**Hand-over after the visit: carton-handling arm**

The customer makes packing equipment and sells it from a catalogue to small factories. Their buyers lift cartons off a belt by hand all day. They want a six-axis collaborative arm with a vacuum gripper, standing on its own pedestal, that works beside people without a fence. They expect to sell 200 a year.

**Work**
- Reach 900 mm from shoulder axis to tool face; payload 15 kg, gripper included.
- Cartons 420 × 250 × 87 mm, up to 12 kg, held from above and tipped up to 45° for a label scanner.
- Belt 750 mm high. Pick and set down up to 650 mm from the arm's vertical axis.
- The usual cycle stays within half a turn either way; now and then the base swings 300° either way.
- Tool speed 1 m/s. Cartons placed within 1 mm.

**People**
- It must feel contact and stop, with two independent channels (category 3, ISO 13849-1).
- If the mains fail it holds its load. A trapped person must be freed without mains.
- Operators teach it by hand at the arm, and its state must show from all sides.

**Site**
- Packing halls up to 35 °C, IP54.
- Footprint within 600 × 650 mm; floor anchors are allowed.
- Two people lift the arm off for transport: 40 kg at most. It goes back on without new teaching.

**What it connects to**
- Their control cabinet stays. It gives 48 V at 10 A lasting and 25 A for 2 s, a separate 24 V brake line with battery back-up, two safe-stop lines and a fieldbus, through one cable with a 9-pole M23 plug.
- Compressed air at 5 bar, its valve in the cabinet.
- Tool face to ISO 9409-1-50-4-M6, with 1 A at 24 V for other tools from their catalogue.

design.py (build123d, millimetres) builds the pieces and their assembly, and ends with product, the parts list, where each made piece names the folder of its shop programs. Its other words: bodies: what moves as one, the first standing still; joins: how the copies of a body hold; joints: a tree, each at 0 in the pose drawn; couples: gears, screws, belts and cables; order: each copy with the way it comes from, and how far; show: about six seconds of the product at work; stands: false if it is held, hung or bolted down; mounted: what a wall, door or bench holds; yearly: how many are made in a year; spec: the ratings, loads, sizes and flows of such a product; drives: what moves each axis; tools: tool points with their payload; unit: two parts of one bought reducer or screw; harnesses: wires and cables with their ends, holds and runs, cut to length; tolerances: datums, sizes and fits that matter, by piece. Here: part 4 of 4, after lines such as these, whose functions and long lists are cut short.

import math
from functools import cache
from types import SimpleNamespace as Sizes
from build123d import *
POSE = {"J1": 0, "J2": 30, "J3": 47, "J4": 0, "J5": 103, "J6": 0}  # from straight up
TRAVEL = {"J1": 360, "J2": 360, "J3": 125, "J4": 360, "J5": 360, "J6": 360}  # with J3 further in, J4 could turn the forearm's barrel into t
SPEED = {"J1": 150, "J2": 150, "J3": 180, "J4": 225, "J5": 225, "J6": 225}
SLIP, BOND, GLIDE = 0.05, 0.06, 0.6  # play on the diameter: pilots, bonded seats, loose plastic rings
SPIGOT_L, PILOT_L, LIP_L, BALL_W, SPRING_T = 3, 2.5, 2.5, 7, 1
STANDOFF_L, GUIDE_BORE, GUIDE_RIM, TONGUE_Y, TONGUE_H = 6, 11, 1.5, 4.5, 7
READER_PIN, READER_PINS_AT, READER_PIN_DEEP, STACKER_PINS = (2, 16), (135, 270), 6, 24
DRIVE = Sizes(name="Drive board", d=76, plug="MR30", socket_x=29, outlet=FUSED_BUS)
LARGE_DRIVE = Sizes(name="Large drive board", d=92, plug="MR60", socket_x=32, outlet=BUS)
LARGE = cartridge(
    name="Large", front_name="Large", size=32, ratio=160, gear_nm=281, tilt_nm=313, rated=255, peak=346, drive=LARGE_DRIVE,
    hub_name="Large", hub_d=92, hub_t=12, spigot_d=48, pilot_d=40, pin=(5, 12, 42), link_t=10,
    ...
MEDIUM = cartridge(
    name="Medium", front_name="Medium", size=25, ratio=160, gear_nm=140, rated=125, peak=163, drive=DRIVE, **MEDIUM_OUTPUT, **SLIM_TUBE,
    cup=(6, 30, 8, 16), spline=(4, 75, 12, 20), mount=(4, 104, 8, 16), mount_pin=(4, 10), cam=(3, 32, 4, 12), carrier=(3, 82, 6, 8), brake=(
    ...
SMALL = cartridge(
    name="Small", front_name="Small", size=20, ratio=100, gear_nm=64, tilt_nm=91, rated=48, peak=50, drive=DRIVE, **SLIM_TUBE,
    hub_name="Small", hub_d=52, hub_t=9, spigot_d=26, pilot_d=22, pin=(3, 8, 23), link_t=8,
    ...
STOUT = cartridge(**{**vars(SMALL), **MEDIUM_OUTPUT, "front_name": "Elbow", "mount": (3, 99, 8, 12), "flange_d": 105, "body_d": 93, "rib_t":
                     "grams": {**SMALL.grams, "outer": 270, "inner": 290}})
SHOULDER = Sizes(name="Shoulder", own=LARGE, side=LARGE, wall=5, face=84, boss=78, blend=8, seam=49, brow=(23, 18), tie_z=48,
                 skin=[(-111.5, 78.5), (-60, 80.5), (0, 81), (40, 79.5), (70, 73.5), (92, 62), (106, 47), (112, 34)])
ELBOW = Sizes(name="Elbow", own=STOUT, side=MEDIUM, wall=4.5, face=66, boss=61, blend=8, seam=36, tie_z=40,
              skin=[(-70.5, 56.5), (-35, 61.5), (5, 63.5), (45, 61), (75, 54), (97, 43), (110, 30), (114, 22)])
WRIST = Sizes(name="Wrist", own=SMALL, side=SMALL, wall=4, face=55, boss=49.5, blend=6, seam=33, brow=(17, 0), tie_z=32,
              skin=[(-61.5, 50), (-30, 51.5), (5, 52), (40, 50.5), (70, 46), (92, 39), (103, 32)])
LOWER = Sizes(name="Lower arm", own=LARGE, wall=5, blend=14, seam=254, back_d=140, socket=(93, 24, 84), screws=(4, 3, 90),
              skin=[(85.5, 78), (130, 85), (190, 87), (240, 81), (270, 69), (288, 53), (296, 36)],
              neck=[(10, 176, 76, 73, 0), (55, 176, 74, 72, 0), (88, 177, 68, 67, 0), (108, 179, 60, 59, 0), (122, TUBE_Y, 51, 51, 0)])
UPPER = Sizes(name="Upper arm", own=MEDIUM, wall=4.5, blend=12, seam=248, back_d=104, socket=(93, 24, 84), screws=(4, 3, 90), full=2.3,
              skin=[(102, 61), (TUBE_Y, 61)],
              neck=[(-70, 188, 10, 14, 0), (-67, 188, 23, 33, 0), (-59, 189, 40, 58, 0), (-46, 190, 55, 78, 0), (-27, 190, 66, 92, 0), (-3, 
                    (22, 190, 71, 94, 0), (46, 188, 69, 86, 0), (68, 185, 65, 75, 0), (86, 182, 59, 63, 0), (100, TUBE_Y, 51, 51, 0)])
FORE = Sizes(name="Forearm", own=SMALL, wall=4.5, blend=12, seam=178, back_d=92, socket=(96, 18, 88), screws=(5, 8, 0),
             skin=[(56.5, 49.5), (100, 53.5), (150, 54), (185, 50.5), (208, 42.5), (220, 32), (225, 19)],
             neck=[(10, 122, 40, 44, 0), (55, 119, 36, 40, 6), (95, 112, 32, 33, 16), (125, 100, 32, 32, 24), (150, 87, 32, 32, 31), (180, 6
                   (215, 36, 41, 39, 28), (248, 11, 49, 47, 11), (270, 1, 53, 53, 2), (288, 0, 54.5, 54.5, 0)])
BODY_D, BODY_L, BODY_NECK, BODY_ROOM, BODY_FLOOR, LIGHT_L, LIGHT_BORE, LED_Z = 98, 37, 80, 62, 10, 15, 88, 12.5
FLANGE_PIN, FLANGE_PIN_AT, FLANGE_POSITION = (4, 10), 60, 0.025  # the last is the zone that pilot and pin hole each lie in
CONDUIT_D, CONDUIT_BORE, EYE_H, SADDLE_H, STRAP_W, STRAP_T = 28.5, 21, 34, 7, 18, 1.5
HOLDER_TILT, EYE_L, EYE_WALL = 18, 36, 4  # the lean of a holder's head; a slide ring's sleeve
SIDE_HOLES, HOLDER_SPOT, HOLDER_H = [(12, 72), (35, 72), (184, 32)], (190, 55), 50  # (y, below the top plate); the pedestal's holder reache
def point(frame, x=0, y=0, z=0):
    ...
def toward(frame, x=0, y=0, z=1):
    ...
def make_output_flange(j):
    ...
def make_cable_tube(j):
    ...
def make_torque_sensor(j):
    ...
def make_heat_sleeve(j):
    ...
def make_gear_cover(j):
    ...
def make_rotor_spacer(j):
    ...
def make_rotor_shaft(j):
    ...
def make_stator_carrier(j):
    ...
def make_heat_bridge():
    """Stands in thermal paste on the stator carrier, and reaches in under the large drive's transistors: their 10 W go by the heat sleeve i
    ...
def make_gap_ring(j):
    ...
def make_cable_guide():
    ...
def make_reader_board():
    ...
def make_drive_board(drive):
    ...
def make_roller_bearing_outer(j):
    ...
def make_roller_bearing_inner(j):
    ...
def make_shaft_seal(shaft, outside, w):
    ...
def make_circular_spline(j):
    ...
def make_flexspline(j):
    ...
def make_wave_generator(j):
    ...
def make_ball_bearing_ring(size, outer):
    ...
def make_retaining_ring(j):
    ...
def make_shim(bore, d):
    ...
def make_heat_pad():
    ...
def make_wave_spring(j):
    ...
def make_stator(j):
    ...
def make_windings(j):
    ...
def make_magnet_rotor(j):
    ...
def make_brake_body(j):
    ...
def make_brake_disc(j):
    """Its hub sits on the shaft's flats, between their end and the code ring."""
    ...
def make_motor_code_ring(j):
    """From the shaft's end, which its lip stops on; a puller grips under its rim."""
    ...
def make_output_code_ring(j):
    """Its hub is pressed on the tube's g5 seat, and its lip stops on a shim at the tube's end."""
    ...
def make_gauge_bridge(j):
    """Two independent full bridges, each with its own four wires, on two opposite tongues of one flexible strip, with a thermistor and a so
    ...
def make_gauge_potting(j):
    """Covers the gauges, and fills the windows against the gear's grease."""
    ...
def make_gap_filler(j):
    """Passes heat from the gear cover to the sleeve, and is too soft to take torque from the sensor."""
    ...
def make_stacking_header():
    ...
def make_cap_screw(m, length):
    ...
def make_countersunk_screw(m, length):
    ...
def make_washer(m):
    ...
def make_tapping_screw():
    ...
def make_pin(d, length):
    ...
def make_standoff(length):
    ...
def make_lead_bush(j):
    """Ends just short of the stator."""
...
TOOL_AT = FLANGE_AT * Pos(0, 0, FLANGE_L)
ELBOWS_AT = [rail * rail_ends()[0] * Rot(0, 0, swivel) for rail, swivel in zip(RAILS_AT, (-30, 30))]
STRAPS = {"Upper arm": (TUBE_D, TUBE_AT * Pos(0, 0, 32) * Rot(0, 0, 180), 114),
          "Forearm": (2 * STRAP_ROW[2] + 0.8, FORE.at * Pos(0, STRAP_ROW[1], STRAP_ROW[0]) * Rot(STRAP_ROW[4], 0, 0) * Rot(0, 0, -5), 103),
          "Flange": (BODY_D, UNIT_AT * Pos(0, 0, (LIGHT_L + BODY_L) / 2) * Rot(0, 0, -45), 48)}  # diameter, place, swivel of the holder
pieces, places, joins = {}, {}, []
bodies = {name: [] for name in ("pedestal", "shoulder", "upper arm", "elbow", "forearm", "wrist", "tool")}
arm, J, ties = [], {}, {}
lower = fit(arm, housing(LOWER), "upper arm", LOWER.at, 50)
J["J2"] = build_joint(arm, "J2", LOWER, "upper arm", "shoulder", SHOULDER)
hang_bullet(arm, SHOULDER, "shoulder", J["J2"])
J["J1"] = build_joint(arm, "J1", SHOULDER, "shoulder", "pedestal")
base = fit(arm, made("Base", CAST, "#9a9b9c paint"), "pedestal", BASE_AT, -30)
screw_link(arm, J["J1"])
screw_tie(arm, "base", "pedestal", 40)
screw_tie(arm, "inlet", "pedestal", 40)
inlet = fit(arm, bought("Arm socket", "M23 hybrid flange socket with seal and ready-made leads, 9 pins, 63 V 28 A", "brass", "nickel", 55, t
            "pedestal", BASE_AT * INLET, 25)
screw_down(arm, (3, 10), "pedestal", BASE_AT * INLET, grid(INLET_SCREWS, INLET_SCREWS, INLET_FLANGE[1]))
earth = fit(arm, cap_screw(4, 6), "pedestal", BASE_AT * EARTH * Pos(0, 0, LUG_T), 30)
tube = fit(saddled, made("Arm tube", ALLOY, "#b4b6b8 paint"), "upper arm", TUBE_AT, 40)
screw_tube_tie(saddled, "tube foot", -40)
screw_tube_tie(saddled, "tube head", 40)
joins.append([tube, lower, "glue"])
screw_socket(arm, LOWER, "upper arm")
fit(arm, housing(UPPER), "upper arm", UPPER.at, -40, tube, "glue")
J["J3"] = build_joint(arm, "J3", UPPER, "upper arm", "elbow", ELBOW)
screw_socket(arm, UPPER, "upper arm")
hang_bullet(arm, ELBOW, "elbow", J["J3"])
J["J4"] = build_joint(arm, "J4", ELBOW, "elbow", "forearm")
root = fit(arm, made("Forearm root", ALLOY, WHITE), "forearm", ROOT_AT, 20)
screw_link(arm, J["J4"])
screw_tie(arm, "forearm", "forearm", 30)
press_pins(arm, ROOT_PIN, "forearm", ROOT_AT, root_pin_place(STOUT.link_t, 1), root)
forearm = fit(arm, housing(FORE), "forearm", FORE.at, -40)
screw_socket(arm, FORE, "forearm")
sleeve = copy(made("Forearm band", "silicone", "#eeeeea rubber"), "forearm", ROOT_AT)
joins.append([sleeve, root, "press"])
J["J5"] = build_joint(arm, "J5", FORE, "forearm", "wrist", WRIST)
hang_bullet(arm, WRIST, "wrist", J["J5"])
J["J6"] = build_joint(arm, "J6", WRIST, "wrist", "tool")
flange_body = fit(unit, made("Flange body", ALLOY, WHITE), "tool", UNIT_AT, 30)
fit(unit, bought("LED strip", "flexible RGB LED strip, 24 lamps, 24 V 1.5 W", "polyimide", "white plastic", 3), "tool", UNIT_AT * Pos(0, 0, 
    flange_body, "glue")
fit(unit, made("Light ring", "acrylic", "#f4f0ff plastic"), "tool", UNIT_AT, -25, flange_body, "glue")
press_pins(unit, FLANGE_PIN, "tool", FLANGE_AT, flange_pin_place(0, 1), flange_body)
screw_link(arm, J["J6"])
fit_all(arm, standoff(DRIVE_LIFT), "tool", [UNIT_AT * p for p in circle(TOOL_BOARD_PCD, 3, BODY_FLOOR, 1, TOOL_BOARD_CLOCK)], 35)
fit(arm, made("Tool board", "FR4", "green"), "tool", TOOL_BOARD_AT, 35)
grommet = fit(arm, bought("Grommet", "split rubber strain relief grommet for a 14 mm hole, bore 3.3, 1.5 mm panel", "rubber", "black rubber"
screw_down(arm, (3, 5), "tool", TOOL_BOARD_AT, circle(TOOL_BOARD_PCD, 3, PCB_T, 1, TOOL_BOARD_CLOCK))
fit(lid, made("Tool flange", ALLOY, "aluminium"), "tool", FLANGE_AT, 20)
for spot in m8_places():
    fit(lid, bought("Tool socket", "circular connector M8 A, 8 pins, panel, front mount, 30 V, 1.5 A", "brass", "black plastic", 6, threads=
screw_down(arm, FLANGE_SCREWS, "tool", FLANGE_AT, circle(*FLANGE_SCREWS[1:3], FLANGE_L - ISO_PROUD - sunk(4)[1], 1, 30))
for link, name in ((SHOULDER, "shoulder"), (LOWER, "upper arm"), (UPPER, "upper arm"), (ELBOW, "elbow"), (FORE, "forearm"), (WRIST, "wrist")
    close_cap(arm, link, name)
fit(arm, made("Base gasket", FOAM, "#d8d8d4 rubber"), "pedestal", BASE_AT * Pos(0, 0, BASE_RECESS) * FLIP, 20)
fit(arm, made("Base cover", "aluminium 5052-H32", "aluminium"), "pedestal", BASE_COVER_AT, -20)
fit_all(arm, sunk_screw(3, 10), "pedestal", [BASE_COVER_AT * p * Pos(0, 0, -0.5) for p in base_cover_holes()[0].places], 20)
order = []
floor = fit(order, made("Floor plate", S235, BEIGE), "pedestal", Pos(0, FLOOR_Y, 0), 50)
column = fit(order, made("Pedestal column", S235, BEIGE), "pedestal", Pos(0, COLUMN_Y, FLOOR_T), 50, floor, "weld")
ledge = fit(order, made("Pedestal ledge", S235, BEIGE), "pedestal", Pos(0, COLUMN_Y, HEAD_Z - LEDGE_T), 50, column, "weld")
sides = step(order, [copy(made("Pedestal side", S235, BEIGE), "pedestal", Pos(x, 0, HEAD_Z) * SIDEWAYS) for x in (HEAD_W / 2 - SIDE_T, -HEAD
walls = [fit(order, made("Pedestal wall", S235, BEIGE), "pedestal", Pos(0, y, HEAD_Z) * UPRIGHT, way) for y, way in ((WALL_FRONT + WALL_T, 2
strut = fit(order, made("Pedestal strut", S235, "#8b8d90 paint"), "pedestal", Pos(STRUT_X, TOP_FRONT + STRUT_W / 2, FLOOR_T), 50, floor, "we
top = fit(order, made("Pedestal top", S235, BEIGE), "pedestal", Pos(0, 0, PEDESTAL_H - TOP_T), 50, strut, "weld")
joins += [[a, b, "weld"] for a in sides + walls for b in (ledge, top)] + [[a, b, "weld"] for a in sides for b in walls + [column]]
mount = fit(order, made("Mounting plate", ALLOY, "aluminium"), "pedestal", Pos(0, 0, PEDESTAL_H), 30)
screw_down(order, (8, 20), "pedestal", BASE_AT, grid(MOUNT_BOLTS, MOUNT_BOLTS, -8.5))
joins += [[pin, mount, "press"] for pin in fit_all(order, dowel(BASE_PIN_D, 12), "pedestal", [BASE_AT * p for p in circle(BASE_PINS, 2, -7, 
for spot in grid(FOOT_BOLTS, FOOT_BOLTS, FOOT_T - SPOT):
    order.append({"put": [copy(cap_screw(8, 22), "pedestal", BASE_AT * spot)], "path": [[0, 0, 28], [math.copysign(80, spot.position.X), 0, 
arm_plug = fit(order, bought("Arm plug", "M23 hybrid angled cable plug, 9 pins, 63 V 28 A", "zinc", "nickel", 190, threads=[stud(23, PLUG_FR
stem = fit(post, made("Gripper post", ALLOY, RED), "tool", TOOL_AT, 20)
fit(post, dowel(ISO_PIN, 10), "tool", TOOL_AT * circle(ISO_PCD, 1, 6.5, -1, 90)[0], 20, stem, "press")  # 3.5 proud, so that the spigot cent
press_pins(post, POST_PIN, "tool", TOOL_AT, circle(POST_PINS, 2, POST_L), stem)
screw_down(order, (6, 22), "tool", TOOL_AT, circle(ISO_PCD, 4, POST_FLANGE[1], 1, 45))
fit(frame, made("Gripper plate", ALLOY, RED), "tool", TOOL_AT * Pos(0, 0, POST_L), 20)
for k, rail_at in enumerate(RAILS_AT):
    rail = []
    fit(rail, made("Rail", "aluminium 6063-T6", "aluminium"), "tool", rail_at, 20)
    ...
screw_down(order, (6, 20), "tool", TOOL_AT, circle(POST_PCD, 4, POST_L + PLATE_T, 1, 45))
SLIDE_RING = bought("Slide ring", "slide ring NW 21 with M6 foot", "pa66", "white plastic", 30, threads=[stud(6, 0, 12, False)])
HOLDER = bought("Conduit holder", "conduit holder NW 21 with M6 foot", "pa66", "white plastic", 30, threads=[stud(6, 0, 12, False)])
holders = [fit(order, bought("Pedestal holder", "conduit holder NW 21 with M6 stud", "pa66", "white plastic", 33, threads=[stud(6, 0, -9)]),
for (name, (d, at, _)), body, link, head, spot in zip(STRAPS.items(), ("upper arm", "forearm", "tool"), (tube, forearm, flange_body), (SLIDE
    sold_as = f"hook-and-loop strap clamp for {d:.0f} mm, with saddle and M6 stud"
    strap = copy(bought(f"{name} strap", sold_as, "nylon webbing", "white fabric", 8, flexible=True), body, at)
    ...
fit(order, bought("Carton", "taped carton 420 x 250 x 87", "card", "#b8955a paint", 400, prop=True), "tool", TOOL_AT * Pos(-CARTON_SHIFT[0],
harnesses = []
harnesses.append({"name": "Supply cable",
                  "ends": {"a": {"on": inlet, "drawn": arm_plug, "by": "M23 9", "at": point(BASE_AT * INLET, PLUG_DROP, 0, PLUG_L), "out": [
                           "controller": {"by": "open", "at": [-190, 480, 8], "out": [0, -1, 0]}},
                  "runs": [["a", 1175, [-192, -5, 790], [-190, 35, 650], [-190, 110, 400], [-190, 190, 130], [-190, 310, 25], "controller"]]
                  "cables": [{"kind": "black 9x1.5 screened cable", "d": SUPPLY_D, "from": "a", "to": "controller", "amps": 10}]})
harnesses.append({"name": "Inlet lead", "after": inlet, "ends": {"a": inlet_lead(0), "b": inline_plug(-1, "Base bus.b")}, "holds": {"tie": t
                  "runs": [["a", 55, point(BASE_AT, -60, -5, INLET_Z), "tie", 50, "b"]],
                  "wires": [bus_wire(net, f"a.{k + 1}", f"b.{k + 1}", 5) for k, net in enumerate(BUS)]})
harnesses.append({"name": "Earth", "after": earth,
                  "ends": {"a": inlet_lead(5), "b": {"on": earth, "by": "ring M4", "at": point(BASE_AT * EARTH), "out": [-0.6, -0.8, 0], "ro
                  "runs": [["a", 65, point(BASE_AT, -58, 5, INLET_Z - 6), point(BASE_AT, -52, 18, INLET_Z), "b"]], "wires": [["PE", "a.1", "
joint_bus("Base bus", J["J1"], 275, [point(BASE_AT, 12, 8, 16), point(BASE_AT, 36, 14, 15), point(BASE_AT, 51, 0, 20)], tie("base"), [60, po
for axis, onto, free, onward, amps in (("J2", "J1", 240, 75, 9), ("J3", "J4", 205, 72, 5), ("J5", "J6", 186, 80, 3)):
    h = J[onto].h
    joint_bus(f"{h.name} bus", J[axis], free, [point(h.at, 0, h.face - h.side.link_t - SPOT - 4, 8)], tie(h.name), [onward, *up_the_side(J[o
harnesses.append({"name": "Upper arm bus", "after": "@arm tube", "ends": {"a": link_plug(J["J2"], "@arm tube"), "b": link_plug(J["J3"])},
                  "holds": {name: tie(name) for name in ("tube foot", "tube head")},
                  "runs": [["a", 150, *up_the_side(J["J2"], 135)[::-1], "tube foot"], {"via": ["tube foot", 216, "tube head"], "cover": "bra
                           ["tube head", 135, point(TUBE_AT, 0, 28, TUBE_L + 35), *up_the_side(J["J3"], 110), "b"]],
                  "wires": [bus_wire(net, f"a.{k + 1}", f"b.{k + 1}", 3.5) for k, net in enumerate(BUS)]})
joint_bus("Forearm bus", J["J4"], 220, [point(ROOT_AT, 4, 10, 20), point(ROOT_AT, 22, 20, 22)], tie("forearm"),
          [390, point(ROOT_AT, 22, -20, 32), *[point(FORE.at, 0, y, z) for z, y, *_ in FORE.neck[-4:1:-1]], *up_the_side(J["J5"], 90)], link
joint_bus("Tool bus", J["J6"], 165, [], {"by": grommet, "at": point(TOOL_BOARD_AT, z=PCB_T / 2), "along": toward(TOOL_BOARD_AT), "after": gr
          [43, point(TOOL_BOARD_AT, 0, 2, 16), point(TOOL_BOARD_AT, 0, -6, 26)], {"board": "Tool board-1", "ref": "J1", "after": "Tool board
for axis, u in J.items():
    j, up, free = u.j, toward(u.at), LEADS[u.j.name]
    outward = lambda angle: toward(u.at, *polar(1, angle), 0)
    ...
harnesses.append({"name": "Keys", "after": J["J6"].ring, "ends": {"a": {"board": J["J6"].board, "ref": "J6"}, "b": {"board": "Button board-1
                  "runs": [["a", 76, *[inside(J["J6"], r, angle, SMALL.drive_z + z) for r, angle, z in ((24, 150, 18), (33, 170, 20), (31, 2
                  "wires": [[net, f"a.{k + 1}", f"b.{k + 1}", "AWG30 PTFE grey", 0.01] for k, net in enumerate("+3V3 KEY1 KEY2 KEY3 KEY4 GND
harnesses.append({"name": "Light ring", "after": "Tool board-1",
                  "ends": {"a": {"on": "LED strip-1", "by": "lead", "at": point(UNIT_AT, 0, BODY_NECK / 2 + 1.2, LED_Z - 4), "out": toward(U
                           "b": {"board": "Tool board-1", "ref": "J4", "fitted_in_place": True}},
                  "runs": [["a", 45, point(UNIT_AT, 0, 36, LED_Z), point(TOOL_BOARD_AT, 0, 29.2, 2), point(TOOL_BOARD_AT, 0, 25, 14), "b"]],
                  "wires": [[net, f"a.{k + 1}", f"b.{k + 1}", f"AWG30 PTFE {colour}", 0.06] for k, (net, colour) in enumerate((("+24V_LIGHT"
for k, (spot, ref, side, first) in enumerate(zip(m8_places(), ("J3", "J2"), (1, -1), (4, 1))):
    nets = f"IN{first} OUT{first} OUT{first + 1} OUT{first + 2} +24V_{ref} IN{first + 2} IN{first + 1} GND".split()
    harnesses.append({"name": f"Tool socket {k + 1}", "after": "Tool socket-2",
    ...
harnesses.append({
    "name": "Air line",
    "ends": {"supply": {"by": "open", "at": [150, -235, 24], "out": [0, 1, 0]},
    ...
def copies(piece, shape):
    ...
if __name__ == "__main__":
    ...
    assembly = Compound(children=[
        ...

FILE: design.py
        *copies("Bearing 6804 inner ring", make_ball_bearing_ring(LARGE.steady, False)),  # Bearing 6804 inner ring
        *copies("Shim 18", make_shim(LARGE.tube[1], LARGE.steady[0] - 2 * SLIP)),  # Shim 18
        *copies("Output code ring 20", make_output_code_ring(LARGE)),  # Output code ring 20
        *copies("Pin 2x16", make_pin(*READER_PIN)),  # Pin 2x16
        *copies("Shim 3", make_shim(3, 6)),  # Shim 3
        *copies("Reader board", make_reader_board()),  # Reader board
        *copies("Stacking header", make_stacking_header()),  # Stacking header
        *copies("Standoff M3x6", make_standoff(STANDOFF_L)),  # Standoff M3x6
        *copies("Cable guide", make_cable_guide()),  # Cable guide
        *copies("Heat bridge", make_heat_bridge()),  # Heat bridge
        *copies("Screw M3x30", make_cap_screw(3, 30)),  # Screw M3x30
        *copies("Heat pad", make_heat_pad()),  # Heat pad
        *copies("Large drive board", make_drive_board(LARGE_DRIVE)),  # Large drive board
        *copies("Screw M3x5", make_cap_screw(3, 5)),  # Screw M3x5
        *copies("Screw M5x16", make_cap_screw(5, 16)),  # Screw M5x16
        *copies("Large gap ring", make_gap_ring(LARGE)),  # Large gap ring
        *copies("Shoulder housing", make_bullet_housing(SHOULDER)),  # Shoulder housing
        *copies("Washer M6", make_washer(6)),  # Washer M6
        *copies("Screw M6x22", make_cap_screw(6, 22)),  # Screw M6x22
        *copies("Tie mount", make_tie_mount()),  # Tie mount
        *copies("Base", make_base()),  # Base
        *copies("Arm socket", make_arm_socket()),  # Arm socket
        *copies("Screw M3x10", make_cap_screw(3, 10)),  # Screw M3x10
        *copies("Screw M4x6", make_cap_screw(4, 6)),  # Screw M4x6
        *copies("Arm tube", make_arm_tube()),  # Arm tube
        *copies("Tube saddle", make_tube_saddle()),  # Tube saddle
        *copies("Countersunk screw M4x12", make_countersunk_screw(4, 12)),  # Countersunk screw M4x12
        *copies("Upper arm housing", make_barrel_housing(UPPER)),  # Upper arm housing
        *copies("Medium torque sensor", make_torque_sensor(MEDIUM)),  # Medium torque sensor
        *copies("Medium gauge bridge", make_gauge_bridge(MEDIUM)),  # Medium gauge bridge
        *copies("Medium gauge potting", make_gauge_potting(MEDIUM)),  # Medium gauge potting
        *copies("Medium roller bearing outer ring", make_roller_bearing_outer(MEDIUM)),  # Medium roller bearing outer ring
        *copies("Medium roller bearing inner ring", make_roller_bearing_inner(MEDIUM)),  # Medium roller bearing inner ring
        *copies("Lip seal 63", make_shaft_seal(MEDIUM.inner_d, *MEDIUM.seal)),  # Lip seal 63
        *copies("Medium flexspline", make_flexspline(MEDIUM)),  # Medium flexspline
        *copies("Medium circular spline", make_circular_spline(MEDIUM)),  # Medium circular spline
        *copies("Medium rotor shaft", make_rotor_shaft(MEDIUM)),  # Medium rotor shaft
        *copies("Lip seal 16", make_shaft_seal(SMALL.tube[0] - BOND, *SMALL.tube_seal)),  # Lip seal 16
        *copies("Medium magnet rotor", make_magnet_rotor(MEDIUM)),  # Medium magnet rotor
        *copies("Bearing 6806 outer ring", make_ball_bearing_ring(SMALL.rear, True)),  # Bearing 6806 outer ring
        *copies("Bearing 6806 inner ring", make_ball_bearing_ring(SMALL.rear, False)),  # Bearing 6806 inner ring
        *copies("Medium gear cover", make_gear_cover(MEDIUM)),  # Medium gear cover
        *copies("Retaining ring 52", make_retaining_ring(MEDIUM)),  # Retaining ring 52
        *copies("Medium rotor spacer", make_rotor_spacer(MEDIUM)),  # Medium rotor spacer
        *copies("Medium wave generator", make_wave_generator(MEDIUM)),  # Medium wave generator
        *copies("Screw M3x12", make_cap_screw(3, 12)),  # Screw M3x12
        *copies("Medium heat sleeve", make_heat_sleeve(MEDIUM)),  # Medium heat sleeve
        *copies("Medium gap filler", make_gap_filler(MEDIUM)),  # Medium gap filler
        *copies("Medium stator carrier", make_stator_carrier(MEDIUM)),  # Medium stator carrier
        *copies("Wave spring 42", make_wave_spring(SMALL)),  # Wave spring 42
        *copies("Medium stator", make_stator(MEDIUM)),  # Medium stator
        *copies("Medium windings", make_windings(MEDIUM)),  # Medium windings
        *copies("Lead bush", make_lead_bush(MEDIUM)),  # Lead bush
        *copies("Medium brake", make_brake_body(MEDIUM)),  # Medium brake
        *copies("Medium brake disc", make_brake_disc(MEDIUM)),  # Medium brake disc
        *copies("Screw M3x16", make_cap_screw(3, 16)),  # Screw M3x16
        *copies("Motor code ring 29", make_motor_code_ring(SMALL)),  # Motor code ring 29
        *copies("Medium output flange", make_output_flange(MEDIUM)),  # Medium output flange
        *copies("Medium cable tube", make_cable_tube(MEDIUM)),  # Medium cable tube
        *copies("Pin 4x10", make_pin(4, 10)),  # Pin 4x10
        *copies("Screw M5x12", make_cap_screw(5, 12)),  # Screw M5x12
        *copies("Bearing 6702 outer ring", make_ball_bearing_ring(SMALL.steady, True)),  # Bearing 6702 outer ring
        *copies("Bearing 6702 inner ring", make_ball_bearing_ring(SMALL.steady, False)),  # Bearing 6702 inner ring
        *copies("Shim 13", make_shim(SMALL.tube[1], SMALL.steady[0] - 2 * SLIP)),  # Shim 13

        *copies("Output code ring 15", make_output_code_ring(SMALL)),  # Output code ring 15
        *copies("Drive board", make_drive_board(DRIVE)),  # Drive board
        *copies("Screw M4x16", make_cap_screw(4, 16)),  # Screw M4x16
        *copies("Medium gap ring", make_gap_ring(MEDIUM)),  # Medium gap ring
        *copies("Elbow housing", make_bullet_housing(ELBOW)),  # Elbow housing
        *copies("Washer M5", make_washer(5)),  # Washer M5
        *copies("Elbow torque sensor", make_torque_sensor(STOUT)),  # Elbow torque sensor
        *copies("Small gauge bridge", make_gauge_bridge(SMALL)),  # Small gauge bridge
        *copies("Small gauge potting", make_gauge_potting(SMALL)),  # Small gauge potting
        *copies("Elbow roller bearing outer ring", make_roller_bearing_outer(STOUT)),  # Elbow roller bearing outer ring
        *copies("Elbow roller bearing inner ring", make_roller_bearing_inner(STOUT)),  # Elbow roller bearing inner ring
        *copies("Small flexspline", make_flexspline(SMALL)),  # Small flexspline
        *copies("Small circular spline", make_circular_spline(SMALL)),  # Small circular spline
        *copies("Small rotor shaft", make_rotor_shaft(SMALL)),  # Small rotor shaft
        *copies("Small magnet rotor", make_magnet_rotor(SMALL)),  # Small magnet rotor
        *copies("Bearing 6807 outer ring", make_ball_bearing_ring(SMALL.front, True)),  # Bearing 6807 outer ring
        *copies("Bearing 6807 inner ring", make_ball_bearing_ring(SMALL.front, False)),  # Bearing 6807 inner ring
        *copies("Small gear cover", make_gear_cover(SMALL)),  # Small gear cover
        *copies("Retaining ring 47", make_retaining_ring(SMALL)),  # Retaining ring 47
        *copies("Small rotor spacer", make_rotor_spacer(SMALL)),  # Small rotor spacer
        *copies("Small wave generator", make_wave_generator(SMALL)),  # Small wave generator
        *copies("Elbow heat sleeve", make_heat_sleeve(STOUT)),  # Elbow heat sleeve
        *copies("Small gap filler", make_gap_filler(SMALL)),  # Small gap filler
        *copies("Small stator carrier", make_stator_carrier(SMALL)),  # Small stator carrier
        *copies("Small stator", make_stator(SMALL)),  # Small stator
        *copies("Small windings", make_windings(SMALL)),  # Small windings
        *copies("Small brake", make_brake_body(SMALL)),  # Small brake
        *copies("Small brake disc", make_brake_disc(SMALL)),  # Small brake disc
        *copies("Elbow cable tube", make_cable_tube(STOUT)),  # Elbow cable tube
        *copies("Pin 3x8", make_pin(3, 8)),  # Pin 3x8
        *copies("Elbow gap ring", make_gap_ring(STOUT)),  # Elbow gap ring
        *copies("Forearm root", make_forearm_root()),  # Forearm root
        *copies("Forearm housing", make_barrel_housing(FORE)),  # Forearm housing
        *copies("Forearm band", make_forearm_band()),  # Forearm band
        *copies("Countersunk screw M5x12", make_countersunk_screw(5, 12)),  # Countersunk screw M5x12
        *copies("Small torque sensor", make_torque_sensor(SMALL)),  # Small torque sensor
        *copies("Small roller bearing outer ring", make_roller_bearing_outer(SMALL)),  # Small roller bearing outer ring
        *copies("Small roller bearing inner ring", make_roller_bearing_inner(SMALL)),  # Small roller bearing inner ring
        *copies("Lip seal 46", make_shaft_seal(SMALL.inner_d, *SMALL.seal)),  # Lip seal 46
        *copies("Small heat sleeve", make_heat_sleeve(SMALL)),  # Small heat sleeve
        *copies("Small output flange", make_output_flange(SMALL)),  # Small output flange
        *copies("Small cable tube", make_cable_tube(SMALL)),  # Small cable tube
        *copies("Screw M4x10", make_cap_screw(4, 10)),  # Screw M4x10
        *copies("Small gap ring", make_gap_ring(SMALL)),  # Small gap ring
        *copies("Wrist housing", make_bullet_housing(WRIST)),  # Wrist housing
        *copies("Washer M4", make_washer(4)),  # Washer M4
        *copies("Flange body", make_flange_body()),  # Flange body
        *copies("LED strip", make_led_strip()),  # LED strip
        *copies("Light ring", make_light_ring()),  # Light ring
        *copies("Tool board", make_tool_board()),  # Tool board
        *copies("Grommet", make_grommet()),  # Grommet
        *copies("Tool flange", make_tool_flange()),  # Tool flange
        *copies("Tool socket", make_tool_socket()),  # Tool socket
        *copies("Shoulder gasket", make_gasket(SHOULDER)),  # Shoulder gasket
        *copies("Shoulder cap", make_cap(SHOULDER)),  # Shoulder cap
        *copies("Insert M3", make_insert()),  # Insert M3
        *copies("Countersunk screw M3x14", make_countersunk_screw(3, 14)),  # Countersunk screw M3x14
        *copies("Countersunk screw M3x12", make_countersunk_screw(3, 12)),  # Countersunk screw M3x12
        *copies("Lower arm gasket", make_gasket(LOWER)),  # Lower arm gasket
        *copies("Lower arm cap", make_cap(LOWER)),  # Lower arm cap
        *copies("Upper arm gasket", make_gasket(UPPER)),  # Upper arm gasket
        *copies("Upper arm cap", make_cap(UPPER)),  # Upper arm cap
        *copies("Elbow gasket", make_gasket(ELBOW)),  # Elbow gasket
        *copies("Elbow cap", make_cap(ELBOW)),  # Elbow cap
        *copies("Forearm gasket", make_gasket(FORE)),  # Forearm gasket
        *copies("Forearm cap", make_cap(FORE)),  # Forearm cap
        *copies("Countersunk screw M3x10", make_countersunk_screw(3, 10)),  # Countersunk screw M3x10
        *copies("Wrist gasket", make_gasket(WRIST)),  # Wrist gasket
        *copies("Wrist cap", make_cap(WRIST)),  # Wrist cap
        *copies("Button board", make_button_board()),  # Button board
        *copies("Pad gasket", make_pad_gasket()),  # Pad gasket
        *copies("Pad bezel", make_pad_bezel()),  # Pad bezel
        *copies("Keypad", make_keypad()),  # Keypad
        *copies("Pad screw", make_tapping_screw()),  # Pad screw
        *copies("Base gasket", make_base_gasket()),  # Base gasket
        *copies("Base cover", make_base_cover()),  # Base cover
        *copies("Floor plate", make_floor_plate()),  # Floor plate
        *copies("Pedestal column", make_pedestal_column()),  # Pedestal column
        *copies("Pedestal ledge", make_pedestal_ledge()),  # Pedestal ledge
        *copies("Pedestal strut", make_pedestal_strut()),  # Pedestal strut
        *copies("Pedestal side", make_pedestal_side()),  # Pedestal side
        *copies("Pedestal wall", make_pedestal_wall()),  # Pedestal wall
        *copies("Pedestal top", make_pedestal_top()),  # Pedestal top
        *copies("Mounting plate", make_mounting_plate()),  # Mounting plate
        *copies("Screw M8x22", make_cap_screw(8, 22)),  # Screw M8x22
        *copies("Arm plug", make_arm_plug()),  # Arm plug
        *copies("Gripper post", make_gripper_post()),  # Gripper post
        *copies("Pin 6x10", make_pin(6, 10)),  # Pin 6x10
        *copies("Gripper plate", make_gripper_plate()),  # Gripper plate
        *copies("Rail", make_rail()),  # Rail
        *copies("Slot nut", make_slot_nut()),  # Slot nut
        *copies("Port plug", make_port_plug()),  # Port plug
        *copies("Air elbow", make_air_elbow()),  # Air elbow
        *copies("Air gauge", make_air_gauge()),  # Air gauge
        *copies("Ejector stud", make_ejector_stud()),  # Ejector stud
        *copies("Ejector body", make_ejector_body()),  # Ejector body
        *copies("Ejector silencer", make_ejector_silencer()),  # Ejector silencer
        *copies("Cup fitting", make_cup_fitting()),  # Cup fitting
        *copies("Cup bellows", make_cup_bellows()),  # Cup bellows
        *copies("Cup lip", make_cup_lip()),  # Cup lip
        *copies("Screw M6x20", make_cap_screw(6, 20)),  # Screw M6x20
        *copies("Pedestal holder", make_conduit_holder(HOLDER_H, HOLDER_TILT, True)),  # Pedestal holder
        *copies("Upper arm strap", make_strap(STRAPS["Upper arm"][0])),  # Upper arm strap
        *copies("Upper arm saddle", make_saddle(STRAPS["Upper arm"][0])),  # Upper arm saddle
        *copies("Slide ring", make_slide_ring()),  # Slide ring
        *copies("Forearm strap", make_strap(STRAPS["Forearm"][0])),  # Forearm strap
        *copies("Forearm saddle", make_saddle(STRAPS["Forearm"][0])),  # Forearm saddle
        *copies("Flange strap", make_strap(STRAPS["Flange"][0])),  # Flange strap
        *copies("Flange saddle", make_saddle(STRAPS["Flange"][0])),  # Flange saddle
        *copies("Conduit holder", make_conduit_holder(EYE_H, -HOLDER_TILT)),  # Conduit holder
        *copies("Carton", make_carton()),  # Carton
    ])

CHAIN = {"J1": ("pedestal", "shoulder", AXIS_1, (0, 0, 1)), "J2": ("shoulder", "upper arm", AXIS_2, (0, 1, 0)), "J3": ("upper arm", "elbow", AXIS_3, (0, 1, 0)),
         "J4": ("elbow", "forearm", AXIS_4, (0, 0, 1)), "J5": ("forearm", "wrist", AXIS_5, (0, 1, 0)), "J6": ("wrist", "tool", AXIS_6, (0, 0, 1))}
ARM_GRAMS, STAND_GRAMS, GRIPPER_GRAMS = 32000, 83000, 3000
# Load diagram: the wrist's 48 N m hold 15 kg at any tilt with its centre up to 195 beyond the flange; through this gripper, a 10 kg carton at any tilt and 12 kg within 60 degrees of plumb.
# The joint speeds are limits for one axis alone: the controller keeps the tool to 1 m/s.
PAYLOAD_KG = 15

product = {
    "name": "Six-axis collaborative arm with vacuum gripper",
    "yearly": 200,
    "pieces": pieces,
    "bodies": bodies,
    "joins": joins,
    # The ranges are the bare arm's; the pedestal stops J2 and the gripper J5 sooner
    "joints": [{"name": n, "type": "hinge", "on": on, "moves": moves, "at": point(J[n].at, z=J[n].j.hub_t + J[n].j.outer_w / 2), "axis": toward(at, *axis),
                "range": [-TRAVEL[n] - POSE[n], TRAVEL[n] - POSE[n]]} for n, (on, moves, at, axis) in CHAIN.items()]
    + [{"name": J[n].rotor, "type": "hinge", "on": J[n].case, "moves": J[n].rotor, "at": point(J[n].at, z=J[n].j.stack_z),
        "axis": toward(at, *(v if J[n].case == on else -v for v in axis))} for n, (on, moves, at, axis) in CHAIN.items()],
    "couples": [{"follows": J[n].rotor, "drive": n, "ratio": -J[n].j.ratio, "between": [J[n].cam, J[n].cup], "unit": True} for n in CHAIN],
    "drives": [{"joint": n, "by": [J[n].stator, J[n].magnets], "rated": J[n].j.rated, "peak": J[n].j.peak, "speed": SPEED[n], "brake": True} for n in CHAIN],
    "tools": [{"on": "Tool flange-1", "at": point(TOOL_AT), "payload_kg": PAYLOAD_KG}],
    # Pilot and pin of the tool flange go in together, so both are held close in both pieces
    "tolerances": {name: {"features": [{"at": at, "position": FLANGE_POSITION} for at in ([pilot_d / 2, 0, z - PILOT_L / 2], point(flange_pin_place(z, way)[0], z=-FLANGE_PIN[1] / 4))]}
                   for name, z, way, pilot_d in (("Flange body", BODY_L, 1, BODY_ROOM), ("Tool flange", 0, -1, BODY_ROOM - SLIP))},
    "harnesses": harnesses,
    "order": order,
    "show": [{"move": {"J2": 18, "J3": 14, "J5": -32}, "seconds": 1.2},  # down to the infeed
             {"move": {"J2": -12, "J3": 10, "J5": 2}, "seconds": 1},  # lift
             {"move": {"J1": -90, "J6": -90}, "seconds": 1.5},  # swing to the pallet, keeping the carton square
             {"move": {"J2": 25, "J3": 15, "J5": -40}, "seconds": 1.2},  # set down
             {"move": {"J1": -45, "J2": -10, "J3": 5, "J4": 25, "J5": -25, "J6": -30}, "seconds": 1.2},  # tip the carton to a scanner
             {"move": {n: 0 for n in CHAIN}, "seconds": 1.2}],
    "stands": False,
    "mounted": [floor],  # by four floor anchors
    "spec": {"grams": ARM_GRAMS + STAND_GRAMS + GRIPPER_GRAMS, "volts": 48, "watts": 400, "ip": 54, "mates": [["Tool flange-1", "PCD 50"]],
             "flows": [{"of": "air", "bar": 5, "in": point(spot, 20, 0, 15), "out": point(places["Ejector silencer"][3 * k], z=34)} for k, spot in enumerate(ELBOWS_AT)]},
}
